Hello,

We build packing machines whose lower frames are hosed down every shift. We need a double-acting pneumatic cylinder for them, to ISO 15552, with 50 mm bore and 100 mm stroke (+2/0). Dirt collects in the cylinders that we fit now. We expect to use 30,000 a year. It should be a middle-priced product.

It moves 9 kg horizontally, on the machine's own slides, at up to 0.8 m/s. Air is normally at 6 bar and can reach 12. The load must stop softly at both ends without outside dampers, and a fitter must be able to adjust each end by hand. Wash water and surroundings reach 80 °C; the detergents are neutral. The outside should drain and leave nowhere for dirt to sit.

These sizes are fixed:
- mounting faces 206 mm apart, each with a 40 d11 centring boss and four M8 female threads on a 46.5 mm square; our bolts reach 15 mm in
- rod 20 mm, with an M16 x 1.5 end thread 32 mm long and its shoulder 37 mm before the front face when retracted
- G1/4 air ports
- our 24 V magnetic switches, which clamp on a rail 5 mm high, 3.2 mm wide at the foot and 4.2 mm at the top.

Hoses, switches and adjustment must all be reached from one side. The space is 75 mm wide and 80 mm high, rail included. One person fits it overhead, so please keep it below 2.2 kg.

Our works and regular suppliers cover casting, extrusion, pressing, sheet metal, welding, machining, grinding, plastics and rubber moulding, plating and painting, and we buy standard seals and fasteners.

Regards,
Purchasing and machine design

The designer's answer:

**What the air and the load ask for**

- Piston area is π/4 x 50² = 1,963 mm². The push is 1,178 N at 6 bar and 2,356 N at 12 bar. The 20 mm rod takes away 313 mm², so the pull is 990 N and 1,980 N.
- With about 0.7 kg of rod and piston, 9.7 kg arrives at 0.8 m/s. That is ½ x 9.7 x 0.8² = 3.1 J, while the air is still pushing.
- The slides carry the weight, so the rod bearing is sized for small side loads only.

**Decisions**

1. **A closed aluminium profile between two caps.** Outside tie rods would leave gaps behind them, and a profile with switch slots would hold dirt. I choose a smooth square extrusion with a screw in each corner. Hollowing the three plain sides of barrel and caps would save 0.22 kg, but with such a side up, water would stand in hollows up to 7 mm deep; so all sides are flat, with closed channels behind them in the barrel. The drum inside the channels has a radius of 28 mm, which leaves a 3 mm wall. Air trapped at the end of a stroke may reach 25 bar; the hoop stress is then 2.5 x 25 / 3 = 21 MPa, low for 6063-T6. A stainless barrel of the same shape would weigh about 1.8 kg against 0.6 kg, and would take the cylinder past 2.2 kg. The switch rail is extruded with the barrel, and the profile is anodised.

2. **One screw does two jobs.** The standard puts an M8 female thread in each corner, where the cap also needs its screw. A second screw 14 mm further out would make the body 64 + 28 = 92 mm wide, against 75 mm allowed. So the cap screw has a long head, tapped M8 for the customer's bolt. Air at 12 bar loads each screw with 2,356 / 4 = 589 N, and a hard landing, estimated at 6.9 kN, with 1.7 kN for an instant; each is tightened to about 4 kN. The head widens to 13 mm at its foot, so it presses on the cap with 60 MPa, where the cast metal yields at about 90. A 0.75 mm gap rings each head. At the end that is not bolted to the machine, this gap and the thread would fill with dirt, so a rubber cover closes both; its rim, 0.95 mm thick at a small rib, is squeezed into the gap, and it is prised off to fit a bolt.

3. **Cast caps with a flat face.** At 30,000 a year a permanent die pays. The smooth outside leaves thick metal round the screws, and pressure die casting tends to trap gas in thick sections, just where threads and sealing bores are cut. Both caps are therefore gravity die castings in A356, not heat-treated, and painted. The outside has 1.5° of draft. A flat pad carries port and needle on the rail's side. Each cap has a 7 mm spigot with an O-ring in the barrel's bore.

4. **Air cushion first, rubber second.** A rubber stop alone, at about 3 kN/mm at first and stiffer as it is squeezed, would need about 1.7 mm to stop 3.1 J against 6 bar and 2 mm against 12 bar. There are just 2 mm before metal meets metal. So a 24 mm plug on each side of the piston enters a sealing ring for the last 19.5 mm, and the trapped air leaves through a 2.5 mm bypass past an adjustable needle.

5. **One polyurethane ring is seal, check valve and buffer.** Its lip seals on the plug, and lifts when air comes from the port, so the cylinder restarts without a separate valve. Its 4 mm wall stands 2 mm out of the spigot and takes the landing. It gives an estimated 0.4 mm at 6 bar and 0.75 mm at 12. With both ends counted, the stroke is 100.8 to 101.5 mm.

6. **A needle that cannot leave the cap.** The needle has an M5 x 0.5 thread and runs from shut to four turns. An O-ring seals it and holds its setting. A slotted M9 x 0.5 ring above its collar keeps it in, yet comes out for service. A snap ring would need less machining but would leave a deeper recess to clean whenever the cover is off. That cover is a rubber cap, pushed into a groove round the ring, and keeps dirt out of the key socket and the slot. It leaves 1.2 mm of room above the pad, where a wide-open needle needs 0.95 mm.

7. **A piston in two halves.** The switches need a ring magnet. A one-piece piston could take it only from one face, with a separate cover. Two equal aluminium halves close over the magnet and carry the guide band on their rims. Each holds one lip seal. The piston is 22 mm long: 140 mm of barrel, less two spigots and buffers (18 mm) and the stroke.

8. **Rod and its joint.** Plated carbon steel would rust wherever the plating is damaged, so the rod is 304 stainless, ground and polished. Plugs and piston halves are clamped between its shoulder and an M12 x 1.25 nut drawn to about 9 kN. At the 10.2 mm thread relief that is 9,000 / 81.7 = 110 MPa. The 12 bar pull is 1,980 N, and a load that lands hard pulls with about 6.9 - 2.4 = 4.5 kN for an instant, so the joint stays closed.

9. **Two bearings that do not fight.** An acetal bush guides the rod with 0.12 mm of play; water and 80 °C take about 0.05 mm of it. The piston band has 0.15 mm. At full stroke their middles are 58 mm apart, so the rod can tilt (0.075 + 0.06) / 58 = 2.3 mrad. The 21.5 mm bush allows 0.12 / 21.5 = 5.6 mrad, so at the drawn sizes the band bears before the rod jams in the bush; the tightest fit still needs more play at 80 °C.

**How each piece is made**

- Barrel: extruded, sawn, bored, tapped, honed, anodised. Two closed channels in each side keep the walls even.
- Caps: gravity die cast, then turned, drilled and tapped. The pocket behind the cushion ring and the bypass notch are cast in; the groove for the needle's cover is milled.
- Cap screws: 240,000 a year in 304, cold-headed with rolled threads; the head is tapped afterwards.
- Rod, piston halves, plugs, needles and retainers: turned from bar.
- Cushion rings and guide band: injection-moulded.
- Screw covers and needle covers: moulded in nitrile rubber.
- Bought: rod bush, rod seal with wiper, piston lip seals, O-rings, magnet, serrated spring washer and both nuts.

**Air and signals**

Two hoses from a 5/3 valve screw into the G1/4 ports. The rear port drives the rod out and the front port draws it in. There is no wiring inside; the switches bring their own cables.

**Assembly and service**

1. Fit each needle with its O-ring, then its retainer with thread locker.
2. Snap in the cushion rings and fit the spigot O-rings.
3. Press the bush into the front cap and snap the rod seal in over its flange.
4. Fit the seals to the piston halves. Stack plug, half, magnet, band, half, plug and washer on the rod; tighten the nut to 20 N m with thread locker.
5. Grease the piston and push it into the barrel.
6. Lay a thin bead of silicone flange sealant round the outer edge of the barrel's front end. Slide the front cap over a sleeve on the rod's thread and flats, and fit its four screws at 6 N m with thread locker. Do the same at the rear, without the sleeve. Wipe off the sealant that squeezes out.
7. Test for leaks, stroke and cushioning, then run on the rod nut. Push in the four screw covers at the rear and the two needle covers, one edge first to let the air out.

For service, an 8 mm key opens either cap; the sealant is cleaned off and laid afresh.

**Check against the brief**

- Bore: met. Stroke +2/0: met at 6 bar by estimate, 100.8 mm. At 12 bar it is 101.5 mm, which leaves 0.5 mm for tolerances and a warm, softer buffer: to be tested.
- Fixed mounting, rod, port and rail sizes: met; the rod's 32 mm include a 4 mm thread relief, and its shoulder stands at 37 mm until air presses the buffer, which draws it in by another 0.4 to 0.75 mm. The head's key socket takes the first 4 mm of each M8 hole, so a bolt reaching 15 mm in engages 10.7 mm of thread. That bolt pulls on the cap screw's own shank, so its tightening torque needs a limit, to be set by test. The rest of ISO 15552 is to be checked.
- 75 x 80 mm space: met by the cylinder alone, 64 x 69 mm. That leaves 80 - 64 = 16 mm above the ports for hose fittings and 80 - 69 = 11 mm above the rail for switches; whether yours fit there is to be checked.
- Below 2.2 kg: to be weighed. I estimate about 2.14 kg, which leaves 0.06 kg. Without the closed channels in the three plain sides, the barrel would hold another 3 x 64 mm² x 140 mm of aluminium, or 0.07 kg, and the cylinder would reach 2.21 kg.
- 12 bar: met by calculation for barrel, screws and rod; proof test to follow. Cushioning may briefly bring 25 bar on the piston seals, which are rated for 16: missed on paper. Either the seals must be of a type rated for 25 bar, or the cushion's peak must come down; then it is to be tested.
- 9 kg at 0.8 m/s, soft stop: to be tested. At 0.75 m/s and 1.5 turns I estimate 0.4 J left for the buffer; what is left at 0.8 m/s, at 6 and at 12 bar, is still to be worked out. The buffer should take 1 J at 12 bar in 1.7 of its 2 mm, which brings the rod's flats right up to the wiper, but a softer batch of polyurethane, or a ring at 80 °C, might not. The ring's drawing must therefore set a least stiffness, cold and hot.
- Adjustment by hand, everything from one side: met, with a 2.5 mm key once the needle's cover is off. Wide open, a needle stands 0.95 mm above its pad.
- 80 °C: missed at the limits of the bush's fit. At the drawn sizes 0.12 - 0.05 = 0.07 mm of play remains, but a 20.00 mm rod (top of h9) in a 20.04 mm bush (bottom of E10) starts with 0.04 mm and would bind. The rod's top limit must be lowered or the bush's bore enlarged. The life of polyurethane in hot water and detergent is to be tested.
- Nowhere for dirt: to be tested under the hose. All four sides are flat, so whichever is up keeps no more than a film of water. At their ribs, the screw covers' rims are 0.95 - 0.75 = 0.2 mm thicker than the gaps that they close, and the needle covers' rims 1.4 - 1.2 = 0.2 mm thicker than their grooves. Sealant, which isn't in the model yet, is to close the cap joints outside their O-rings, where water would otherwise creep to the screws and channels. The test must also show that the covers stay in at 80 °C, when the air behind them swells. A cover left off opens its recess again, and a cylinder that is bolted on by its rear face needs the four screw covers moved to the front.
- Switches: the rail fits; the field at its top, estimated at 7 mT, is to be tested.
- Middle price: not costed; the cost per cylinder at 30,000 a year is to be worked out before release.

design.py (build123d, millimetres) builds the pieces and their assembly, and ends with product, the parts list, where each made piece names the folder of its shop programs. Its other words: bodies: what moves as one, the first standing still; joins: how the copies of a body hold; joints: a tree, each at 0 in the pose drawn; holds_by: the pair that keeps a setting, or hand, or load; flexible: thin and springy; stops: copies that meet at the end of a range; order: each copy with the way it comes from, and how far; show: about six seconds of the product at work; stands: false if it is held, hung or bolted down; mounted: what a wall, door or bench holds; comes_out: pulls right out; yearly: how many are made in a year; spec: the ratings, loads, sizes and flows of such a product; drives: what moves each axis; tools: tool points with their payload.

FILE: design.py
"""Easy-clean double-acting air cylinder to ISO 15552: bore 50, stroke 100, adjustable cushions, magnetic piston."""

from math import atan2, cos, degrees, hypot, pi, radians, sqrt, tan

from build123d import *


# Standard faces, ISO 15552
BORE = 50  # H9, honed to Ra 0.3
STROKE = 100
BODY_L = 106 + STROKE  # between the mounting faces
PATTERN = 46.5  # four M8 at each end
MOUNT_DEPTH = 17
BOSS_D = 39.85  # 40 d11
FRONT_BOSS_L = 11.5
REAR_BOSS_L = 4
ROD_D = 19.96  # 20 h9
ROD_OUT = 37  # front face to the rod's shoulder, retracted
ROD_THREAD_D, ROD_PITCH, ROD_THREAD_L = 16, 1.5, 32  # M16 x 1.5
FLATS, FLATS_L = 17, 7.5  # they stay 1 clear of the wiper with 12 bar on the buffer
PORT_D, PORT_PITCH, PORT_DRILL, PORT_DEPTH = 13.16, 1.337, 11.8, 12  # G1/4, ISO 228
M8, M8_PITCH, M8_DRILL = 8, 1.25, 6.8

# Outline of barrel and caps
WIDTH = 64
HALF = WIDTH / 2
DRUM_R = 28  # round the bore, inside the channels
CORNER_R = 8.5

# Barrel
CAP_L = 33
BARREL_L = BODY_L - 2 * CAP_L
RAIL_TOP, RAIL_ROOT, RAIL_H, RAIL_R = 4.2, 3.2, 5, 0.5
CHANNEL_X, CHANNEL_WALL, CHANNEL_R = 16, 2.5, 1.5  # two channels in each side keep the walls even and the weight down
BORE_LEAD, LEAD_ANGLE = 1.2, 30
BARREL_THREAD_L = 19

# Caps: z runs from the mounting face toward the barrel, y up to the port
DRAFT = 1.5
CORE_DRAFT = 2
FACE_EDGE_R = 0.5
PAD_W, PAD_FROM, PAD_R = 42, 4.5, 1.5
PORT_X, PORT_Z = -5.5, 22.5
NEEDLE_X, NEEDLE_Z = 10.4, 13
NOSE_L, NOSE_ROOT_D, NOSE_TIP_D, NOSE_R = 27, 38.5, 36.5, 1.2
STEP_ANGLE, STEP_R, BOSS_ROOT_R = 30, 2, 0.4  # blends of the front boss
BREAK, SMALL_BREAK = 0.4, 0.3  # chamfers of edges and mouths
SINK_D, SINK_DEPTH = 13.5, 24.3  # for the screws' heads
SCREW_HOLE_D = 8.6
SPIGOT_D, SPIGOT_L = 49.9, 7
SPIGOT_END = CAP_L + SPIGOT_L
SPIGOT_GROOVE_D, SPIGOT_GROOVE_W, SPIGOT_GROOVE_Z = 46.8, 2.7, CAP_L + 3  # for O-ring 46 x 2
POCKET_D, POCKET_R = 27, 2  # its rim backs the cushion ring close to the plug
FRONT_FLOOR, REAR_FLOOR = 6.5, -1  # of the pocket
SEAT_D, SEAT_L = 36, 6  # for the cushion ring
SEAT_GROOVE_D, SEAT_GROOVE_W = 37.2, 2
BYPASS_D, BYPASS_Y, BYPASS_TILT = 2.5, 18.7, 7  # it starts between the two grooves and ends under the needle's thread
BYPASS_L = (SPIGOT_END - NEEDLE_Z) / cos(radians(BYPASS_TILT))
BYPASS_ANGLE = degrees(atan2(BYPASS_Y, NEEDLE_X))
PORT_DRILL_DEPTH, SEAT_DRILL_DEPTH = 26, 28  # both break into the pocket
NOTCH_W, NOTCH_DEPTH, NOTCH_R, NOTCH_DRAFT = 4, 1.5, 1.5, 5  # cast in
GLAND_D, GLAND_L = 30, 12.5  # for the rod seal and the bush's flange
GLAND_GROOVE_D, GLAND_GROOVE_W, GLAND_GROOVE_AT = 32, 2, 3

# Cushion valve, depths below the pad
RETAINER_D, RETAINER_SUNK = 9, 0.3
RETAINER_PITCH, RETAINER_THREAD_L = 0.5, 2.5  # M9 x 0.5, fitted with thread locker at 1 N m; it holds 4.5 kN, and 2 N m on the needle lifts with 2.2
RETAINER_T, RETAINER_NOSE_D = 4, 8.3  # the nose seats on a step in the cap
RETAINER_DRILL, RETAINER_DEPTH = RETAINER_D - RETAINER_PITCH, RETAINER_SUNK + RETAINER_T
RETAINER_TAP_DEPTH = RETAINER_DEPTH - 1.5 * RETAINER_PITCH
SLOT_W, SLOT_DEPTH = 1.5, 0.8  # for a forked driver
VALVE_BORE_D, VALVE_BORE_DEPTH = 6.6, 9.7
NEEDLE_THREAD_D, NEEDLE_PITCH, VALVE_THREAD_DEPTH = 5, 0.5, 17.5  # M5 x 0.5, 5 engaged when wide open
VALVE_ROOM_D, VALVE_SEAT_DEPTH, VALVE_SEAT_D = 4.5, 18.5, 3
NEEDLE_TURNS, NEEDLE_SET = 4, 1.5  # turns from shut: wide open, and as delivered
NECK_D, NECK_PLAY = 4.5, 0.2
NECK_L = RETAINER_T + (NEEDLE_TURNS - NEEDLE_SET) * NEEDLE_PITCH
COLLAR_D, COLLAR_L = 6.5, 2.9
COLLAR_GROOVE_D, COLLAR_GROOVE_W = 5, 1.5  # for O-ring 5 x 1
NEEDLE_RELIEF_D, NEEDLE_RELIEF_L, NEEDLE_THREAD_L = 4.3, 1.1, 6.4
CONE_D, CONE_TIP_D, CONE_L = 3.5, 2, 2.4
NEEDLE_L = VALVE_SEAT_DEPTH - RETAINER_SUNK - NEEDLE_SET * NEEDLE_PITCH + CONE_L * (VALVE_SEAT_D - CONE_TIP_D) / (CONE_D - CONE_TIP_D)
KEY_AF, KEY_PLAY, KEY_DEPTH, KEY_PILOT_DEPTH = 2.5, 0.04, 2.2, 3  # for a 2.5 mm key

# Cap screws: fitted with thread locker at 6 N m, which gives about 4 kN each against 590 N at 12 bar
HEAD_D, HEAD_L, HEAD_EDGE = 12, 24, 0.4
FOOT_D, FOOT_L, FOOT_EDGE = 13, 2, 0.2  # the head widens at its foot and bears with 60 MPa, where the cap yields at 90
SOCKET_AF, SOCKET_DEPTH = 8.1, 4  # double hexagon for an 8 mm key
HEAD_HOLE_DEPTH = 20
SHANK_L, SHANK_BLANK_D, SHANK_NECK_L = 25, 7.2, 3

# Rubber covers, pushed in by hand and prised off: over the free end's screws, and over the needles
COVER_BORE, COVER_T, COVER_L, COVER_EDGE = HEAD_D, 2, 2.4, 0.5
COVER_PRESS, COVER_PRESS_L, COVER_PLAY = 0.04, 0.6, 0.15  # the rim is a light press fit on both its sides, and its tip slips in
COVER_RIB, COVER_RIB_AT = 0.12, 1  # a rib round the rim brings the squeeze to 0.2
COVER_GROOVE_D = 14.4  # outside of the groove round each needle
COVER_ROOM = 1.2  # a wide-open needle stands 0.95 above its pad

# Piston, plugs and magnet
BUFFER = 2  # the cushion rings stand so far out of the spigots; they give 0.4 at 6 bar and 0.75 at 12, within the stroke's +2/0 of ISO 15552
PISTON_L = BARREL_L - 2 * (SPIGOT_L + BUFFER) - STROKE
HALF_L = PISTON_L / 2
PISTON_D = 49.2
STEM_BORE, STEM_D = 13, 12.96
LIP_GROOVE_D, LIP_GROOVE_W, LIP_GROOVE_AT = 42, 4.5, 5.2
BAND_D, BAND_BORE, BAND_W, BAND_GAP = 49.9, 46.9, 7.8, 1.5
BAND_SEAT_D, BAND_SEAT_L = BAND_BORE - 0.05, BAND_W / 2 + 0.1  # on its seat the band has 0.15 of play, so it bears before the rod cocks in the bush
MAGNET_D, MAGNET_BORE, MAGNET_T = 43, 31, 5
HUB_D, HUB_L, RIM_BORE = MAGNET_BORE - 0.2, MAGNET_T / 2 + 0.1, MAGNET_D + 0.4  # the magnet lies between hub and rim, under the band's seat
STEM_GROOVE_D, STEM_GROOVE_L = 15.4, 2  # for O-ring 13 x 1.5
PLUG_D, PLUG_L, PLUG_NOSE_D, PLUG_NOSE_L = 24, 25, 21.5, 3  # 19.5 mm of cushioning

# Rod: z runs from the shoulder behind the thread toward the piston
PISTON_Y = BODY_L - SPIGOT_END - BUFFER - HALF_L  # its middle, retracted
ROD_L = ROD_OUT + PISTON_Y - HALF_L - PLUG_L
ROD_RELIEF_D, ROD_RELIEF_L, ROD_TIP_CHAMFER = 13.7, 4, 1.5
ROD_LEAD_D, ROD_LEAD_L = 18.5, 2
STACK_L = 2 * PLUG_L + PISTON_L
WASHER_D, WASHER_T = 18, 1.5  # conical and serrated, drawn pressed flat
STEM_THREAD_D, STEM_PITCH = 12, 1.25  # M12 x 1.25
PISTON_NUT_AF, PISTON_NUT_T = 18, 12  # ISO 8674, fitted with thread locker at 20 N m, which gives about 9 kN
STEM_PLAIN_L = STACK_L - 4  # the thread starts inside the rear plug
STEM_RELIEF_D, STEM_RELIEF_L, STEM_CHAMFER = 10.2, 3, 1
STEM_L = STACK_L + WASHER_T + PISTON_NUT_T + 1.5
CENTRE_D = 3.6  # centre hole in the stem
ROD_NUT_AF, ROD_NUT_T, ROD_NUT_GAP = 24, 8, 12.5  # ISO 4035; it jams against the fitting that the user screws on
ROD_TURN, ROD_NUT_TURN = 22, 6

# Bush and seals
BUSH_BORE, BUSH_SEAT_D, BUSH_L = 20.08, 23, 20  # 20 E10 as pressed into an H7 seat; wet and at 80 C it closes by 0.05
BUSH_FLANGE_D, BUSH_FLANGE_T, BUSH_LEAD = 30, 1.5, 1.2  # the flange is trapped behind the rod seal
ROD_SEAL_L, WIPER_D, WIPER_TOP_D, WIPER_H = 10.7, 24, 23.2, 0.8
LIP_RING_L = 4
LIP_PRESS, RING_PRESS = 0.5, 0.25  # a free lip stands so far beyond the face that it seals
RING_WALL, RING_BASE, RING_ROOT = 4, 2, 0.55  # cushion ring of 94 Shore A, about 3 kN/mm as a buffer
RING_CROWN_LEAD, RING_LIP_PRESS = 0.6, 0.2
RING_LEAD, RING_TIP_LEAD, RING_TIP_W, RING_TIP_Z = 1.95, 0.2, 0.5, 0  # its lip is thin, and its heel stands well clear of the plug
RING_LIP_Z, RING_PLAY, BEAD_L = -0.5, 0.1, 0.6
BEAD_D, BEAD_Z = SEAT_GROOVE_D + 2 * (RING_PRESS - RING_PLAY), SEAT_GROOVE_W - SEAT_L - RING_PLAY  # as moulded; the seat closes the bead with the wall
RING_VENTS, RING_VENT_W, RING_VENT_DEPTH = 4, 2.5, 1


def ring_section(*points):
    """Half the section of a round piece, from (radius, z) points."""
    with BuildSketch(Plane.XZ) as section:
        Polygon(*points, align=None)
    return section.sketch


def outline():
    """Flat on all four sides, so that water finds no hollow whichever side is up."""
    with BuildSketch() as shape:
        RectangleRounded(WIDTH, WIDTH, CORNER_R)
    return shape.sketch


def barrel_section(bore=BORE):
    with BuildSketch() as channel:
        with Locations((0, HALF - CHANNEL_WALL)):
            Rectangle(CHANNEL_X, HALF / 2, align=(Align.MIN, Align.MAX))
        Circle(DRUM_R, mode=Mode.SUBTRACT)
        fillet(vertices().sort_by(Axis.X)[-2:], CHANNEL_R)
        with Locations((CHANNEL_X / 2, 0)):
            Rectangle(WIDTH, 2 * WIDTH, align=(Align.MAX, Align.CENTER), mode=Mode.SUBTRACT)
        fillet(vertices().group_by(Axis.X)[0], CHANNEL_R * 0.8)
    with BuildSketch() as section:
        add(outline())
        Polygon((RAIL_ROOT / 2, HALF), (RAIL_TOP / 2, HALF + RAIL_H), (-RAIL_TOP / 2, HALF + RAIL_H), (-RAIL_ROOT / 2, HALF), align=None)
        fillet([v for v in vertices() if abs(v.X) < RAIL_TOP and v.Y > DRUM_R], RAIL_R)
        Circle(bore / 2, mode=Mode.SUBTRACT)
        with GridLocations(PATTERN, PATTERN, 2, 2):
            Circle(M8_DRILL / 2, mode=Mode.SUBTRACT)
        for side in (0, 90, 180, 270):
            add(channel.sketch, rotation=side, mode=Mode.SUBTRACT)
            mirror(Rot(0, 0, side) * channel.sketch, Plane.YZ, mode=Mode.SUBTRACT)
    return section.sketch


def make_barrel():
    lead = BORE_LEAD * tan(radians(LEAD_ANGLE))
    with BuildPart() as barrel:
        extrude(barrel_section(), BARREL_L)
        for end in (Plane.XY.reverse(), Plane.XY.offset(BARREL_L)):
            with Locations(end):
                Cone(BORE / 2, BORE / 2 + lead, BORE_LEAD, align=(Align.CENTER, Align.CENTER, Align.MAX), mode=Mode.SUBTRACT)
                with GridLocations(PATTERN, PATTERN, 2, 2):
                    CounterSinkHole(M8 / 2, M8 / 2 + BREAK, BARREL_THREAD_L, 90)
    return barrel.part


def pad_plane(x, z):
    """On the pad of a cap, looking out of it."""
    return Plane((x, HALF, z), x_dir=(1, 0, 0), z_dir=(0, 1, 0))


def bypass_place():
    """At the bypass's mouth, looking out of it."""
    return Location((NEEDLE_X, BYPASS_Y, SPIGOT_END), (-BYPASS_TILT, 0, 0))


def pad_outline():
    with BuildSketch() as pad:
        Trapezoid(PAD_W, CAP_L - PAD_FROM, 90 - DRAFT, align=(Align.CENTER, Align.MIN))
        fillet(vertices().group_by(Axis.Y)[-1], PAD_R)
    return pad.sketch


def cap_block():
    """The cast outside that both caps share: drafted body and port pad."""
    with BuildPart() as block:
        extrude(outline(), CAP_L)
        draft(faces().group_by(Axis.Z)[1], Plane.XY.offset(CAP_L), -DRAFT)
        fillet(faces().sort_by(Axis.Z)[0].edges(), FACE_EDGE_R)
        extrude(pad_plane(0, CAP_L) * pad_outline(), -PAD_R)
    return block.part


def pocket(floor):
    """The cored room behind the cushion ring, which the port opens into."""
    mouth = SPIGOT_END - SEAT_L
    with BuildPart() as room:
        with Locations((0, 0, floor)):
            Cone(POCKET_D / 2 - (mouth - floor) * tan(radians(CORE_DRAFT)), POCKET_D / 2, mouth - floor, align=(Align.CENTER, Align.CENTER, Align.MIN))
        fillet(faces().sort_by(Axis.Z)[0].edges(), POCKET_R)
    return room.part


def notch():
    """The cast groove across the spigot's face, at the bypass's mouth."""
    across = Location((0, 0, SPIGOT_END - NOTCH_DEPTH), (0, 0, BYPASS_ANGLE)) * Plane.YZ.location
    with BuildPart() as groove:
        with BuildSketch(across):
            Trapezoid(NOTCH_W, 2 * NOTCH_DEPTH, 90 + NOTCH_DRAFT, align=(Align.CENTER, Align.MIN))
            fillet(vertices().group_by(Axis.Y)[0], NOTCH_R)
        extrude(amount=BORE)
    return groove.part


def cap(floor):
    """A cap without its boss."""
    seat = SPIGOT_END - SEAT_L
    groove = SPIGOT_GROOVE_Z - SPIGOT_GROOVE_W / 2, SPIGOT_GROOVE_Z + SPIGOT_GROOVE_W / 2
    with BuildPart() as part:
        add(cap_block())
        # Spigot with its O-ring groove
        revolve(ring_section((0, CAP_L), (SPIGOT_D / 2, CAP_L), (SPIGOT_D / 2, groove[0]), (SPIGOT_GROOVE_D / 2, groove[0]), (SPIGOT_GROOVE_D / 2, groove[1]),
                             (SPIGOT_D / 2, groove[1]), (SPIGOT_D / 2, SPIGOT_END - 2 * BREAK), (SPIGOT_D / 2 - 2 * BREAK, SPIGOT_END), (0, SPIGOT_END)), Axis.Z)
        # Pocket, and the cushion ring's seat with its snap groove
        add(pocket(floor), mode=Mode.SUBTRACT)
        revolve(ring_section((0, seat - BREAK), (POCKET_D / 2 + SMALL_BREAK - BREAK, seat - BREAK), (POCKET_D / 2 + SMALL_BREAK, seat),
                             (SEAT_GROOVE_D / 2, seat), (SEAT_GROOVE_D / 2, seat + SEAT_GROOVE_W), (SEAT_D / 2, seat + SEAT_GROOVE_W),
                             (SEAT_D / 2, SPIGOT_END - BREAK), (SEAT_D / 2 + BREAK, SPIGOT_END), (0, SPIGOT_END)), Axis.Z, mode=Mode.SUBTRACT)
        # Screw holes, sunk for the heads
        with Locations(Plane.XY.reverse()), GridLocations(PATTERN, PATTERN, 2, 2):
            CounterBoreHole(SCREW_HOLE_D / 2, SINK_D / 2, SINK_DEPTH, CAP_L)
        # Port G1/4
        with Locations(pad_plane(PORT_X, PORT_Z)):
            CounterSinkHole(PORT_D / 2, PORT_D / 2 + BREAK, PORT_DEPTH, 90)
            Hole(PORT_DRILL / 2, PORT_DRILL_DEPTH)
        # Cushion valve: retainer's thread and step, sealing bore, needle's thread, room and seat
        with Locations(pad_plane(NEEDLE_X, NEEDLE_Z)):
            CounterSinkHole(RETAINER_D / 2, RETAINER_D / 2 + RETAINER_SUNK / 2, RETAINER_TAP_DEPTH, 90)
            Hole(RETAINER_DRILL / 2, RETAINER_DEPTH)
            with Locations((0, 0, -RETAINER_DEPTH)):
                CounterSinkHole(VALVE_BORE_D / 2, VALVE_BORE_D / 2 + SMALL_BREAK, VALVE_BORE_DEPTH - RETAINER_DEPTH, 90)
            Hole(NEEDLE_THREAD_D / 2, VALVE_THREAD_DEPTH)
            Hole(VALVE_ROOM_D / 2, VALVE_SEAT_DEPTH)
            Hole(VALVE_SEAT_D / 2, SEAT_DRILL_DEPTH)
        # Bypass from the spigot's face to the valve, and the notch at its mouth
        with Locations(bypass_place()):
            Hole(BYPASS_D / 2, BYPASS_L)
        add(notch(), mode=Mode.SUBTRACT)
        # Groove round the needle for its cover
        add(pad_plane(NEEDLE_X, NEEDLE_Z).location * Pos(0, 0, -COVER_L) * tube(COVER_GROOVE_D, COVER_BORE, 2 * COVER_L), mode=Mode.SUBTRACT)
    return part.part


def nose_section():
    """The cast cone in front of the centring boss."""
    step = (BOSS_D - NOSE_ROOT_D) / 2 / tan(radians(STEP_ANGLE))
    with BuildSketch(Plane.XZ) as section:
        Polygon((0, -NOSE_L), (NOSE_TIP_D / 2, -NOSE_L), (NOSE_ROOT_D / 2, -FRONT_BOSS_L - step), (BOSS_D / 2, -FRONT_BOSS_L), (BOSS_D / 2, 0), (0, 0), align=None)
        fillet(vertices().filter_by_position(Axis.Y, -FRONT_BOSS_L - 2 * step, -FRONT_BOSS_L / 2), STEP_R)
        fillet(vertices().group_by(Axis.Y)[0].sort_by(Axis.X)[-1], NOSE_R)
    return section.sketch


def make_front_cap():
    groove = -NOSE_L + GLAND_GROOVE_AT, -NOSE_L + GLAND_GROOVE_AT + GLAND_GROOVE_W
    floor = GLAND_L - NOSE_L
    with BuildPart() as front:
        add(cap(FRONT_FLOOR))
        revolve(nose_section(), Axis.Z)
        fillet([e for e in edges().filter_by(GeomType.CIRCLE) if abs(e.radius - BOSS_D / 2) < 0.01 and abs(e.center().Z) < 0.01], BOSS_ROOT_R)
        # Rod seal's gland with its snap groove, and the bush's seat
        revolve(ring_section((0, -NOSE_L), (GLAND_D / 2 + BREAK, -NOSE_L), (GLAND_D / 2, BREAK - NOSE_L), (GLAND_D / 2, groove[0]), (GLAND_GROOVE_D / 2, groove[0]),
                             (GLAND_GROOVE_D / 2, groove[1]), (GLAND_D / 2, groove[1]), (GLAND_D / 2, floor), (BUSH_SEAT_D / 2 + BREAK, floor),
                             (BUSH_SEAT_D / 2, floor + BREAK), (BUSH_SEAT_D / 2, CAP_L), (0, CAP_L)), Axis.Z, mode=Mode.SUBTRACT)
    return front.part


def make_rear_cap():
    with BuildPart() as rear:
        add(cap(REAR_FLOOR))
        Cylinder(BOSS_D / 2, REAR_BOSS_L, align=(Align.CENTER, Align.CENTER, Align.MAX))
        chamfer(faces().sort_by(Axis.Z)[0].edges(), 2 * BREAK)
        add(pocket(REAR_FLOOR), mode=Mode.SUBTRACT)  # it reaches into the boss
    return rear.part


def socket():
    with BuildSketch() as star:
        for turn in (0, 30):
            RegularPolygon(SOCKET_AF / 2, 6, major_radius=False, rotation=turn)
    return star.sketch


def head_outline():
    """(radius, z) from the face that bears on the cap to the top."""
    foot, head = FOOT_D / 2, HEAD_D / 2
    return [(foot - FOOT_EDGE, 0), (foot, FOOT_EDGE), (foot, FOOT_L), (head, FOOT_L + 2 * (foot - head)), (head, HEAD_L - HEAD_EDGE), (head - HEAD_EDGE, HEAD_L)]


def make_cap_screw():
    """Stands on the face under its head; the head is tapped M8 for the mountings."""
    tip = (M8 - M8_DRILL) / 2
    with BuildPart() as screw:
        revolve(ring_section((0, 0), *head_outline(), (0, HEAD_L)), Axis.Z)
        revolve(ring_section((0, 0), (SHANK_BLANK_D / 2, 0), (SHANK_BLANK_D / 2, -SHANK_NECK_L), (M8 / 2, -SHANK_NECK_L), (M8 / 2, tip - SHANK_L),
                             (M8 / 2 - tip, -SHANK_L), (0, -SHANK_L)), Axis.Z)
        extrude(Plane.XY.offset(HEAD_L) * socket(), -SOCKET_DEPTH, mode=Mode.SUBTRACT)
        with Locations((0, 0, HEAD_L)):
            Hole(M8 / 2, MOUNT_DEPTH)
            Hole(M8_DRILL / 2, HEAD_HOLE_DEPTH)
    return screw.part


def make_piston_rod():
    stem, end = ROD_L + STEM_PLAIN_L, ROD_L + STEM_L
    with BuildPart() as rod:
        revolve(ring_section(
            (0, -ROD_THREAD_L), (ROD_THREAD_D / 2 - ROD_TIP_CHAMFER, -ROD_THREAD_L), (ROD_THREAD_D / 2, ROD_TIP_CHAMFER - ROD_THREAD_L),  # thread
            (ROD_THREAD_D / 2, -ROD_RELIEF_L), (ROD_RELIEF_D / 2, -ROD_RELIEF_L), (ROD_RELIEF_D / 2, 0),  # relief
            (ROD_LEAD_D / 2, 0), (ROD_D / 2, ROD_LEAD_L), (ROD_D / 2, ROD_L - BREAK), (ROD_D / 2 - BREAK, ROD_L),  # running face
            (STEM_D / 2, ROD_L), (STEM_D / 2, stem - STEM_CHAMFER), (STEM_THREAD_D / 2, stem),  # stem
            (STEM_RELIEF_D / 2, stem), (STEM_RELIEF_D / 2, stem + STEM_RELIEF_L), (STEM_THREAD_D / 2, stem + STEM_RELIEF_L),  # relief
            (STEM_THREAD_D / 2, end - STEM_CHAMFER), (STEM_THREAD_D / 2 - STEM_CHAMFER, end),  # nut's thread
            (CENTRE_D / 2, end), (0, end - CENTRE_D / 2 / tan(radians(30)))), Axis.Z)
        with GridLocations(0, FLATS + ROD_D, 1, 2):
            Box(ROD_D, ROD_D, FLATS_L, align=(Align.CENTER, Align.CENTER, Align.MIN), mode=Mode.SUBTRACT)
    return rod.part


def make_piston_half():
    """Stands on the face where the two halves meet; their rims close over the magnet and back the guide band across its width."""
    hub, seat = HUB_D / 2, BAND_SEAT_D / 2
    with BuildPart() as half:
        revolve(ring_section(
            (0, 0), (hub - BREAK, 0), (hub, BREAK), (hub, HUB_L), (RIM_BORE / 2, HUB_L), (RIM_BORE / 2, 0),  # magnet's groove
            (seat - SMALL_BREAK, 0), (seat, SMALL_BREAK), (seat, BAND_SEAT_L), (PISTON_D / 2, BAND_SEAT_L),  # band's seat
            (PISTON_D / 2, LIP_GROOVE_AT), (LIP_GROOVE_D / 2, LIP_GROOVE_AT), (LIP_GROOVE_D / 2, LIP_GROOVE_AT + LIP_GROOVE_W), (PISTON_D / 2, LIP_GROOVE_AT + LIP_GROOVE_W),
            (PISTON_D / 2, HALF_L - BREAK), (PISTON_D / 2 - BREAK, HALF_L), (0, HALF_L)), Axis.Z)
        with Locations((0, 0, HALF_L)):
            CounterBoreHole(STEM_BORE / 2, STEM_GROOVE_D / 2, STEM_GROOVE_L)
        chamfer([faces().sort_by(Axis.Z)[end].inner_wires()[0].edge() for end in (0, -1)], SMALL_BREAK)
    return half.part


def make_cushion_plug():
    with BuildPart() as plug:
        revolve(ring_section((0, 0), (PLUG_D / 2, 0), (PLUG_D / 2, PLUG_L - PLUG_NOSE_L), (PLUG_NOSE_D / 2, PLUG_L), (0, PLUG_L)), Axis.Z)
        Hole(STEM_BORE / 2)
        chamfer(edges().filter_by(GeomType.CIRCLE).sort_by(SortBy.RADIUS)[:2], BREAK)
    return plug.part


def make_guide_band():
    with BuildPart() as band:
        Cylinder(BAND_D / 2, BAND_W)
        Hole(BAND_BORE / 2)
        Box(BAND_D, BAND_GAP, BAND_W, align=(Align.MIN, Align.CENTER, Align.CENTER), mode=Mode.SUBTRACT)
    return band.part


def make_rod_bush():
    """Hangs from the face of its flange that bears on the cap."""
    outside, lead = BUSH_SEAT_D / 2, BUSH_LEAD * tan(radians(LEAD_ANGLE))
    with BuildPart() as bush:
        revolve(ring_section((BUSH_BORE / 2 + BREAK, BUSH_FLANGE_T), (BUSH_FLANGE_D / 2, BUSH_FLANGE_T), (BUSH_FLANGE_D / 2, 0), (outside, 0), (outside, BUSH_LEAD - BUSH_L),
                             (outside - lead, -BUSH_L), (BUSH_BORE / 2, -BUSH_L), (BUSH_BORE / 2, BUSH_FLANGE_T - BREAK)), Axis.Z)
    return bush.part


def make_cushion_ring():
    """Buffer, cushion seal and check valve in one: its lip points at the piston and lifts when air comes from the port."""
    wall, lip = SEAT_D / 2 + RING_PRESS, PLUG_D / 2 - RING_LIP_PRESS
    inside, tip = wall - RING_WALL, lip + RING_TIP_LEAD
    with BuildPart() as ring:
        revolve(ring_section(
            (lip + RING_LEAD, -SEAT_L), (wall - SMALL_BREAK, -SEAT_L), (BEAD_D / 2, BEAD_Z - BEAD_L), (BEAD_D / 2, BEAD_Z), (wall, BEAD_Z),  # bead
            (wall, 0), (wall - RING_CROWN_LEAD, BUFFER), (inside + SMALL_BREAK, BUFFER), (inside, RING_BASE - SEAT_L),  # buffer
            (inside - RING_ROOT, RING_BASE - SEAT_L), (tip + RING_TIP_W, RING_TIP_Z), (tip, RING_TIP_Z), (lip, RING_LIP_Z)), Axis.Z)  # lip
        # Vents let the air reach the whole piston while it rests on the buffer
        with Locations((0, 0, BUFFER)), PolarLocations(inside + RING_WALL / 2, RING_VENTS, start_angle=180 / RING_VENTS):
            Box(RING_WALL + 2 * SMALL_BREAK, RING_VENT_W, RING_VENT_DEPTH, align=(Align.CENTER, Align.CENTER, Align.MAX), mode=Mode.SUBTRACT)
    return ring.part


def make_cushion_needle():
    """Hangs from its top face."""
    collar, groove = NECK_L + COLLAR_L, NECK_L + (COLLAR_L - COLLAR_GROOVE_W) / 2
    thread = collar + NEEDLE_RELIEF_L
    end = thread + NEEDLE_THREAD_L
    with BuildPart() as needle:
        revolve(ring_section(
            (0, 0), (NECK_D / 2 - SMALL_BREAK, 0), (NECK_D / 2, -SMALL_BREAK), (NECK_D / 2, -NECK_L),  # neck
            (COLLAR_D / 2, -NECK_L), (COLLAR_D / 2, -groove), (COLLAR_GROOVE_D / 2, -groove), (COLLAR_GROOVE_D / 2, -groove - COLLAR_GROOVE_W),  # collar
            (COLLAR_D / 2, -groove - COLLAR_GROOVE_W), (COLLAR_D / 2, SMALL_BREAK - collar), (COLLAR_D / 2 - SMALL_BREAK, -collar),
            (NEEDLE_RELIEF_D / 2, -collar), (NEEDLE_RELIEF_D / 2, -thread), (NEEDLE_THREAD_D / 2, -thread),  # thread
            (NEEDLE_THREAD_D / 2, BREAK - end), (NEEDLE_THREAD_D / 2 - BREAK, -end),
            (CONE_D / 2, -end), (CONE_D / 2, CONE_L - NEEDLE_L), (CONE_TIP_D / 2, -NEEDLE_L), (0, -NEEDLE_L)), Axis.Z)  # cone
        Hole(KEY_AF / 2, KEY_PILOT_DEPTH)
        with BuildSketch():
            RegularPolygon((KEY_AF + KEY_PLAY) / 2, 6, major_radius=False)
        extrude(amount=-KEY_DEPTH, mode=Mode.SUBTRACT)
    return needle.part


def make_needle_retainer():
    """A slotted screw ring; it stands on its nose, which is also the needle's open stop."""
    nose, crest = RETAINER_NOSE_D / 2, RETAINER_D / 2
    thread = RETAINER_T - RETAINER_THREAD_L
    with BuildPart() as retainer:
        revolve(ring_section((0, 0), (nose, 0), (nose, thread), (crest, thread + crest - nose), (crest, RETAINER_T), (0, RETAINER_T)), Axis.Z)
        Hole((NECK_D + NECK_PLAY) / 2)
        with Locations((0, 0, RETAINER_T)):
            Box(2 * RETAINER_D, SLOT_W, SLOT_DEPTH, align=(Align.CENTER, Align.CENTER, Align.MAX), mode=Mode.SUBTRACT)
    return retainer.part


def cover(outside, room):
    """A rubber cap; z = 0 is the face that it stands out of, and its rim is squeezed into the gap or groove below."""
    rim, tip, top = outside / 2 + COVER_PRESS, outside / 2 - COVER_PLAY, room + COVER_T
    inside = COVER_BORE / 2 - COVER_PRESS
    with BuildPart() as part:
        revolve(ring_section((0, top), (rim - COVER_EDGE, top), (rim, top - COVER_EDGE), (rim, -COVER_PRESS_L), (rim + COVER_RIB, -COVER_RIB_AT),
                             (tip, -COVER_L), (inside, -COVER_L), (inside, room), (0, room)), Axis.Z)
    return part.part


def make_screw_cover():
    """It rests on the screw's head."""
    return cover(SINK_D, HEAD_L - SINK_DEPTH)


def make_needle_cover():
    """It stands on the floor of its groove, clear of the needle."""
    return cover(COVER_GROOVE_D, COVER_ROOM)


def make_rod_seal():
    """Seal, wiper and cover lip in one; z = 0 is the mouth of the boss."""
    rod, gland, bead = ROD_D / 2, GLAND_D / 2, GLAND_GROOVE_AT
    middle = (rod + gland) / 2
    with BuildPart() as seal:
        revolve(ring_section(
            (rod - RING_PRESS, -WIPER_H), (WIPER_TOP_D / 2, -WIPER_H), (WIPER_D / 2, 0), (gland + BREAK, 0), (gland, BREAK),  # wiper and cover
            (gland, bead), (GLAND_GROOVE_D / 2 - 0.1, bead), (GLAND_GROOVE_D / 2 - 0.1, bead + 0.8), (gland, bead + GLAND_GROOVE_W),  # bead
            (gland - 0.2, 6), (gland + LIP_PRESS, ROD_SEAL_L - 1), (gland - 0.8, ROD_SEAL_L), (middle + 0.6, 6.5),  # outer lip
            (middle - 0.6, 6.5), (rod + 0.8, ROD_SEAL_L), (rod - LIP_PRESS, ROD_SEAL_L - 1), (rod + 0.3, 6), (rod + 0.3, 1)), Axis.Z)  # inner lip
    return seal.part


def make_piston_seal():
    """Stands on its heel; the lips open toward the air."""
    root, bore = LIP_GROOVE_D / 2, BORE / 2
    middle = (root + bore) / 2
    with BuildPart() as seal:
        revolve(ring_section((root, 0), (bore - 0.3, 0), (bore - 0.3, 1.5), (bore + LIP_PRESS, LIP_RING_L - 0.6), (bore - 0.6, LIP_RING_L), (middle + 0.4, 1.8),
                             (middle - 0.4, 1.8), (root + 0.6, LIP_RING_L), (root - LIP_PRESS, LIP_RING_L - 0.6), (root, 1.5)), Axis.Z)
    return seal.part


def tube(outside, inside, length):
    with BuildPart() as part:
        Cylinder(outside / 2, length, align=(Align.CENTER, Align.CENTER, Align.MIN))
        Hole(inside / 2)
    return part.part


def make_magnet():
    return tube(MAGNET_D, MAGNET_BORE, MAGNET_T)


def make_spring_washer():
    return tube(WASHER_D, STEM_BORE, WASHER_T)


def nut(thread, flats, thickness):
    cone = flats / 2 * tan(radians(30))
    with BuildPart() as part:
        with BuildSketch():
            RegularPolygon(flats / 2, 6, major_radius=False)
        extrude(amount=thickness)
        edge = flats / 2 - 0.6
        revolve(ring_section((0, 0), (edge, 0), (edge + flats / 6, cone / 3), (edge + flats / 6, thickness - cone / 3), (edge, thickness), (0, thickness)), Axis.Z, mode=Mode.INTERSECT)
        Hole(thread / 2)
        chamfer([e for e in edges().filter_by(GeomType.CIRCLE) if abs(e.radius - thread / 2) < 0.01], BREAK)
    return part.part


def make_rod_nut():
    return nut(ROD_THREAD_D, ROD_NUT_AF, ROD_NUT_T)


def make_piston_nut():
    return nut(STEM_THREAD_D, PISTON_NUT_AF, PISTON_NUT_T)


def o_ring(bore, cord):
    with BuildPart() as ring:
        Torus((bore + cord) / 2, cord / 2)
    return ring.part


def make_barrel_o_ring():
    return o_ring(46, 2)


def make_piston_o_ring():
    return o_ring(13, 1.5)


def make_needle_o_ring():
    return o_ring(5, 1)


def along(y, way=1, turn=0):
    """A place on the bore's axis: z points to the rear (1) or to the front (-1), y up."""
    return Plane((0, y, HALF), x_dir=(-way, 0, 0), z_dir=(0, way, 0)).location * Rot(0, 0, turn)


ENDS = [along(0), along(BODY_L, -1)]
SIDES = [along(PISTON_Y, -1), along(PISTON_Y)]
VALVES = [end * pad_plane(NEEDLE_X, NEEDLE_Z).location for end in ENDS]
CORNERS = [Pos(x * PATTERN / 2, y * PATTERN / 2) for x, y in ((1, 1), (-1, -1), (-1, 1), (1, -1))]
STACK_END = PISTON_Y + HALF_L + PLUG_L

if __name__ == "__main__":
    cap_screw, piston_half, piston_seal, plug = make_cap_screw(), make_piston_half(), make_piston_seal(), make_cushion_plug()
    cushion_ring, needle, retainer = make_cushion_ring(), make_cushion_needle(), make_needle_retainer()
    barrel_o_ring, piston_o_ring, needle_o_ring = make_barrel_o_ring(), make_piston_o_ring(), make_needle_o_ring()
    screw_cover, needle_cover = make_screw_cover(), make_needle_cover()
    assembly = Compound(children=[
        along(CAP_L) * make_barrel(),  # Barrel-1
        ENDS[0] * make_front_cap(),  # Front cap-1
        ENDS[1] * make_rear_cap(),  # Rear cap-1
        *[end * corner * Location((0, 0, SINK_DEPTH), (180, 0, 0)) * cap_screw for end in ENDS for corner in CORNERS],  # Cap screw
        *[end * Pos(0, 0, SPIGOT_GROOVE_Z) * barrel_o_ring for end in ENDS],  # Barrel O-ring
        *[end * Pos(0, 0, SPIGOT_END) * cushion_ring for end in ENDS],  # Cushion ring
        *[valve * Pos(0, 0, -RETAINER_SUNK) * needle for valve in VALVES],  # Cushion needle
        *[valve * Pos(0, 0, -RETAINER_SUNK - NECK_L - COLLAR_L / 2) * needle_o_ring for valve in VALVES],  # Needle O-ring
        *[valve * Pos(0, 0, -RETAINER_DEPTH) * retainer for valve in VALVES],  # Needle retainer
        *[ENDS[1] * corner * Rot(180, 0, 0) * screw_cover for corner in CORNERS],  # Screw cover
        *[valve * needle_cover for valve in VALVES],  # Needle cover
        along(GLAND_L - NOSE_L, -1) * make_rod_bush(),  # Rod bush-1
        along(-NOSE_L) * make_rod_seal(),  # Rod seal-1
        along(-ROD_OUT, 1, ROD_TURN) * make_piston_rod(),  # Piston rod-1
        along(-ROD_OUT - ROD_NUT_GAP - ROD_NUT_T, 1, ROD_NUT_TURN) * make_rod_nut(),  # Rod nut-1
        *[side * piston_half for side in SIDES],  # Piston half
        *[side * Pos(0, 0, LIP_GROOVE_AT) * piston_seal for side in SIDES],  # Piston seal
        *[side * Pos(0, 0, HALF_L - STEM_GROOVE_L / 2) * piston_o_ring for side in SIDES],  # Piston O-ring
        *[side * Pos(0, 0, HALF_L) * plug for side in SIDES],  # Cushion plug
        along(PISTON_Y - MAGNET_T / 2) * make_magnet(),  # Magnet-1
        along(PISTON_Y, 1, 90) * make_guide_band(),  # Guide band-1
        along(STACK_END) * make_spring_washer(),  # Spring washer-1
        along(STACK_END + WASHER_T) * make_piston_nut(),  # Piston nut-1
    ])

# Air, in place of electrics: a 5/3 valve outside feeds the two G1/4 ports with 0.6 to 12 bar. The rear port drives the rod out, the front port draws it in.
# Each port opens into its cap's pocket. In the last 19.5 mm the plug shuts the cushion ring, and the air leaves by the bypass, past the needle.
# At 1.5 turns that slows 9 kg from 0.75 m/s in about 0.1 s, and leaves about 0.4 J to the buffer.
# The buffer takes 1 J on top of the air's thrust in 1.2 of its 2 mm at 6 bar, and in 1.7 at 12, so the piston never meets the spigot.
# The magnet gives about 7 mT at the rail's top and works the machine's 24 V switches, which clamp on the rail; the cylinder has no cables or boards of its own.
WORKING_BAR, HIGHEST_BAR = 6, 12
PUSH, PEAK_PUSH = (round(pi * BORE ** 2 / 4 * bar / 10) for bar in (WORKING_BAR, HIGHEST_BAR))  # N
UP, OUT = [0, 0, 1], [0, -1, 0]
IN = [0, 1, 0]
SHUT, OPEN = -360 * NEEDLE_SET, 360 * (NEEDLE_TURNS - NEEDLE_SET)
NUT_HOME, NUT_OFF = -360 * ROD_NUT_GAP / ROD_PITCH, 360 * (ROD_THREAD_L - ROD_NUT_GAP) / ROD_PITCH


def point(place, x=0, y=0, z=0):
    return [round(v, 2) for v in (place * Pos(x, y, z)).position]


def thread(male, d, pitch, start, end):
    return {"male": male, "d": d, "pitch": pitch, "from": list(start), "to": list(end)}


def cap_steps(name, n, inward):
    return [
        {"group": f"needle {n}", "steps": [{"put": [f"Cushion needle-{n}"]}, {"put": [f"Needle O-ring-{n}"], "from": [0, 0, -1], "travel": 20}]},
        {"put": [f"{name}-1"]},
        {"put": [f"@needle {n}"], "from": UP, "travel": 25},
        {"put": [f"Needle retainer-{n}"], "from": UP, "travel": 10},
        {"put": [f"Cushion ring-{n}"], "from": inward, "travel": 15},
        {"put": [f"Barrel O-ring-{n}"], "from": inward, "travel": 15}]


def flows(end, needle, away, home):
    """One end's air: wide open while the piston is away, and past the needle only once the plug is in the ring."""
    port = point(end, PORT_X, HALF - 2, PORT_Z)
    return [{"of": "air", "bar": HIGHEST_BAR, "in": port, "out": point(end, 0, -BORE / 3, SPIGOT_END + 10), "open": {"stroke": away}, "bore": 8},
            {"of": "air", "bar": HIGHEST_BAR, "in": point(end * bypass_place(), z=-SPIGOT_L), "out": port,
             "open": {"stroke": home, needle: OPEN}, "shut": {"stroke": home, needle: SHUT}}]


CAP_THREADS = [thread(False, PORT_D, PORT_PITCH, (PORT_X, HALF, PORT_Z), (PORT_X, HALF - PORT_DEPTH, PORT_Z)),
               thread(False, RETAINER_D, RETAINER_PITCH, (NEEDLE_X, HALF, NEEDLE_Z), (NEEDLE_X, HALF - RETAINER_TAP_DEPTH, NEEDLE_Z)),
               thread(False, NEEDLE_THREAD_D, NEEDLE_PITCH, (NEEDLE_X, HALF - VALVE_BORE_DEPTH, NEEDLE_Z), (NEEDLE_X, HALF - VALVE_THREAD_DEPTH, NEEDLE_Z))]
BARREL_THREADS = [thread(False, M8, M8_PITCH, point(corner, z=start), point(corner, z=end))
                  for corner in CORNERS for start, end in ((0, BARREL_THREAD_L), (BARREL_L, BARREL_L - BARREL_THREAD_L))]
NEEDLE_THREAD_AT = NECK_L + COLLAR_L + NEEDLE_RELIEF_L

product = {
    "name": "Easy-clean air cylinder ISO 15552, 50 x 100",
    "yearly": 30000,
    "pieces": {
        "Barrel": {"folder": "barrel", "material": "aluminium 6063-T6", "finish": "anodised aluminium", "threads": BARREL_THREADS},
        # The caps are gravity die castings of A356, as their smooth faces leave walls too thick for the shop's pressure die
        # They get no heat treatment: the screws' seats and the threads are sized for the metal as cast
        "Front cap": {"folder": "front_cap", "material": "aluminium A356", "finish": "#b4b6b8 paint", "threads": CAP_THREADS},
        "Rear cap": {"folder": "rear_cap", "material": "aluminium A356", "finish": "#b4b6b8 paint", "threads": CAP_THREADS},
        "Cap screw": {"folder": "cap_screw", "material": "stainless steel 304", "finish": "stainless steel",
                      "threads": [thread(True, M8, M8_PITCH, (0, 0, -SHANK_NECK_L), (0, 0, -SHANK_L)),
                                  thread(False, M8, M8_PITCH, (0, 0, HEAD_L - SOCKET_DEPTH), (0, 0, HEAD_L - MOUNT_DEPTH))]},
        "Piston rod": {"folder": "piston_rod", "material": "stainless steel 304", "finish": "polished stainless steel",
                       "threads": [thread(True, ROD_THREAD_D, ROD_PITCH, (0, 0, -ROD_THREAD_L), (0, 0, -ROD_RELIEF_L)),
                                   thread(True, STEM_THREAD_D, STEM_PITCH, (0, 0, ROD_L + STEM_PLAIN_L + STEM_RELIEF_L), (0, 0, ROD_L + STEM_L))]},
        "Piston half": {"folder": "piston_half", "material": "aluminium 6061-T6", "finish": "aluminium"},
        "Cushion plug": {"folder": "cushion_plug", "material": "aluminium 6061-T6", "finish": "anodised aluminium"},
        "Guide band": {"folder": "guide_band", "material": "acetal (POM)", "finish": "white plastic", "flexible": True},
        "Cushion ring": {"folder": "cushion_ring", "material": "TPU", "finish": "#0b7a55 plastic"},
        "Cushion needle": {"folder": "cushion_needle", "material": "stainless steel 304", "finish": "stainless steel",
                           "threads": [thread(True, NEEDLE_THREAD_D, NEEDLE_PITCH, (0, 0, -NEEDLE_THREAD_AT), (0, 0, -NEEDLE_THREAD_AT - NEEDLE_THREAD_L))]},
        "Needle retainer": {"folder": "needle_retainer", "material": "stainless steel 304", "finish": "stainless steel",
                            "threads": [thread(True, RETAINER_D, RETAINER_PITCH, (0, 0, RETAINER_T - RETAINER_THREAD_L), (0, 0, RETAINER_T))]},
        "Screw cover": {"folder": "screw_cover", "material": "rubber NBR", "finish": "#3c3c3e rubber"},
        "Needle cover": {"folder": "needle_cover", "material": "rubber NBR", "finish": "#3c3c3e rubber"},
        "Rod bush": {"bought": "flanged plain bush 20 x 23 x 21.5, flange 30, acetal, bore E10", "material": "acetal (POM)", "finish": "white plastic", "grams": 3.6},
        "Rod seal": {"bought": "pneumatic rod seal with wiper 20 x 30 x 10.7, polyurethane, 16 bar", "material": "TPU", "finish": "#3c3c3e rubber", "grams": 4.2},
        "Piston seal": {"bought": "pneumatic piston lip seal 50 x 42 x 4, polyurethane u-cup, 16 bar", "material": "TPU", "finish": "#2a5caa rubber", "grams": 2},
        "Barrel O-ring": {"bought": "ORING 46x2", "material": "rubber NBR"},
        "Piston O-ring": {"bought": "ORING 13x1.5", "material": "rubber NBR"},
        "Needle O-ring": {"bought": "ORING 5x1", "material": "rubber NBR"},
        "Magnet": {"bought": "ring magnet 43 x 31 x 5, bonded neodymium, magnetised along", "material": "bonded neodymium", "finish": "#3a302c plastic", "grams": 20.5},
        "Spring washer": {"bought": "serrated safety washer VS12, 13 x 18 x 1.5", "material": "spring steel", "finish": "zinc steel", "grams": 1.4},
        "Piston nut": {"bought": "high hexagon nut ISO 8674 M12x1.25, 18 across flats, 12 high", "material": "stainless steel 304", "finish": "stainless steel", "grams": 16,
                       "threads": [thread(False, STEM_THREAD_D, STEM_PITCH, (0, 0, 0), (0, 0, PISTON_NUT_T))]},
        "Rod nut": {"bought": "ISO4035 M16x1.5", "material": "stainless steel 304", "finish": "stainless steel"},
    },
    "bodies": {
        "housing": ["Barrel-1", "Front cap-1", "Rear cap-1"],
        "rod": ["Piston rod-1", "Piston half-1", "Piston half-2", "Piston O-ring-1", "Piston O-ring-2",
                "Cushion plug-1", "Cushion plug-2", "Magnet-1", "Spring washer-1", "Piston nut-1"],
        "rod nut": ["Rod nut-1"],
        "piston rings": ["Guide band-1", "Piston seal-1", "Piston seal-2"],  # the piston turns in them, or they turn with it in the bore
        "front needle": ["Cushion needle-1", "Needle O-ring-1"],
        "rear needle": ["Cushion needle-2", "Needle O-ring-2"],
    },
    "joins": [
        ["Rod bush-1", "Front cap-1", "press"],  # it is sold oversize, and drawn as pressed in
        ["Rod seal-1", "Front cap-1", "snap"],
        ["Cushion ring-1", "Front cap-1", "snap"], ["Cushion ring-2", "Rear cap-1", "snap"],
        ["Needle cover-1", "Front cap-1", "press"], ["Needle cover-2", "Rear cap-1", "press"],
        *[[f"Screw cover-{n}", "Rear cap-1", "press"] for n in (1, 2, 3, 4)],
        # The cap screws, the needle retainers and the piston nut hold by their threads, and have thread locker as well
    ],
    "joints": [
        {"name": "stroke", "type": "slide", "on": "housing", "moves": "piston rings", "at": [0, PISTON_Y, HALF], "axis": OUT, "range": [0, STROKE]},
        {"name": "rod spin", "type": "hinge", "on": "piston rings", "moves": "rod", "at": [0, PISTON_Y, HALF], "axis": OUT},
        {"name": "jam nut", "type": "screw", "on": "rod", "moves": "rod nut", "at": [0, -ROD_OUT - ROD_NUT_GAP, HALF], "axis": OUT, "pitch": ROD_PITCH,
         "range": [NUT_HOME, NUT_OFF], "comes_out": True},
        {"name": "front cushion", "type": "screw", "on": "housing", "moves": "front needle", "at": point(VALVES[0]), "axis": UP, "pitch": NEEDLE_PITCH,
         "range": [SHUT, OPEN], "holds_by": ["Needle O-ring-1", "Front cap-1"]},
        {"name": "rear cushion", "type": "screw", "on": "housing", "moves": "rear needle", "at": point(VALVES[1]), "axis": UP, "pitch": NEEDLE_PITCH,
         "range": [SHUT, OPEN], "holds_by": ["Needle O-ring-2", "Rear cap-1"]},
    ],
    "stops": [
        # The piston meets the buffer here; the air presses it 0.4 further at 6 bar and 0.75 at 12
        {"joint": "stroke", "at": 0, "between": ["Piston half-2", "Cushion ring-2"]},
        {"joint": "stroke", "at": STROKE, "between": ["Piston half-1", "Cushion ring-1"]},
        {"joint": "jam nut", "at": NUT_HOME, "between": ["Rod nut-1", "Piston rod-1"]},
        {"joint": "front cushion", "at": SHUT, "between": ["Cushion needle-1", "Front cap-1"]},
        {"joint": "front cushion", "at": OPEN, "between": ["Cushion needle-1", "Needle retainer-1"]},
        {"joint": "rear cushion", "at": SHUT, "between": ["Cushion needle-2", "Rear cap-1"]},
        {"joint": "rear cushion", "at": OPEN, "between": ["Cushion needle-2", "Needle retainer-2"]},
    ],
    # The air pushes on the whole piston; these are the forces outward, and back they are 990 and 1980 N
    "drives": [{"joint": "stroke", "by": ["Barrel-1", "Piston seal-2"], "rated": PUSH, "peak": PEAK_PUSH, "speed": 800, "brake": False}],
    "tools": [{"on": "Piston rod-1", "at": [0, -ROD_OUT - ROD_THREAD_L, HALF], "payload_kg": 9}],
    "stands": False,
    "mounted": ["Front cap-1"],  # the machine bears on this face, and its bolts go into the four cap screws
    "order": [
        {"group": "front end", "steps": [
            *cap_steps("Front cap", 1, IN),
            {"put": ["Rod bush-1"], "from": OUT, "travel": 40},
            {"put": ["Rod seal-1"], "from": OUT, "travel": 15}]},
        {"group": "rear end", "steps": cap_steps("Rear cap", 2, OUT)},
        *[{"group": f"half {n}", "steps": [
            {"put": [f"Piston half-{n}"]},
            {"put": [f"Piston O-ring-{n}"], "from": way, "travel": 10},
            {"put": [f"Piston seal-{n}"], "from": way, "travel": 15}]} for n, way in ((1, OUT), (2, IN))],
        {"group": "piston", "steps": [
            {"put": ["Piston rod-1"]},
            *[{"put": [name], "from": IN, "travel": 90} for name in
              ("Cushion plug-1", "@half 1", "Magnet-1", "Guide band-1", "@half 2", "Cushion plug-2", "Spring washer-1", "Piston nut-1")]]},
        {"put": ["Barrel-1"]},
        {"put": ["@piston"], "from": IN, "travel": 250},
        {"put": ["@front end"], "from": OUT, "travel": 115},  # over a fitting sleeve on thread and flats
        {"put": [f"Cap screw-{n}" for n in (1, 2, 3, 4)], "from": OUT, "travel": 55},
        {"put": ["@rear end"], "from": IN, "travel": 45},
        {"put": [f"Cap screw-{n}" for n in (5, 6, 7, 8)], "from": IN, "travel": 55},
        {"put": ["Rod nut-1"], "from": OUT, "travel": 25},
        {"put": [f"Screw cover-{n}" for n in (1, 2, 3, 4)], "from": IN, "travel": 15},
        {"put": ["Needle cover-1", "Needle cover-2"], "from": UP, "travel": 15},
    ],
    "show": [
        {"move": {"front cushion": 360, "rear cushion": 360}, "seconds": 0.8},
        {"move": {"stroke": STROKE}, "seconds": 1.2},
        {"move": {"stroke": 0}, "seconds": 1.2},
        {"move": {"front cushion": 0, "rear cushion": 0}, "seconds": 0.8},
        {"move": {"stroke": STROKE}, "seconds": 1},
        {"move": {"stroke": 0}, "seconds": 1},
    ],
    "spec": {
        "size": [ROD_THREAD_L + ROD_OUT + BODY_L + REAR_BOSS_L, WIDTH, WIDTH + RAIL_H],
        "grams": 2140,
        "mates": [["Front cap-1", "G1/4"], ["Rear cap-1", "G1/4"], ["Piston rod-1", "M16x1.5"], ["Cap screw-1", "M8"]],
        "loads": [{"in": "Barrel-1", "bar": HIGHEST_BAR}, {"joint": "stroke", "newtons": PEAK_PUSH}],
        "flows": [*flows(ENDS[0], "front cushion", 0, STROKE), *flows(ENDS[1], "rear cushion", STROKE, 0)],
    },
}
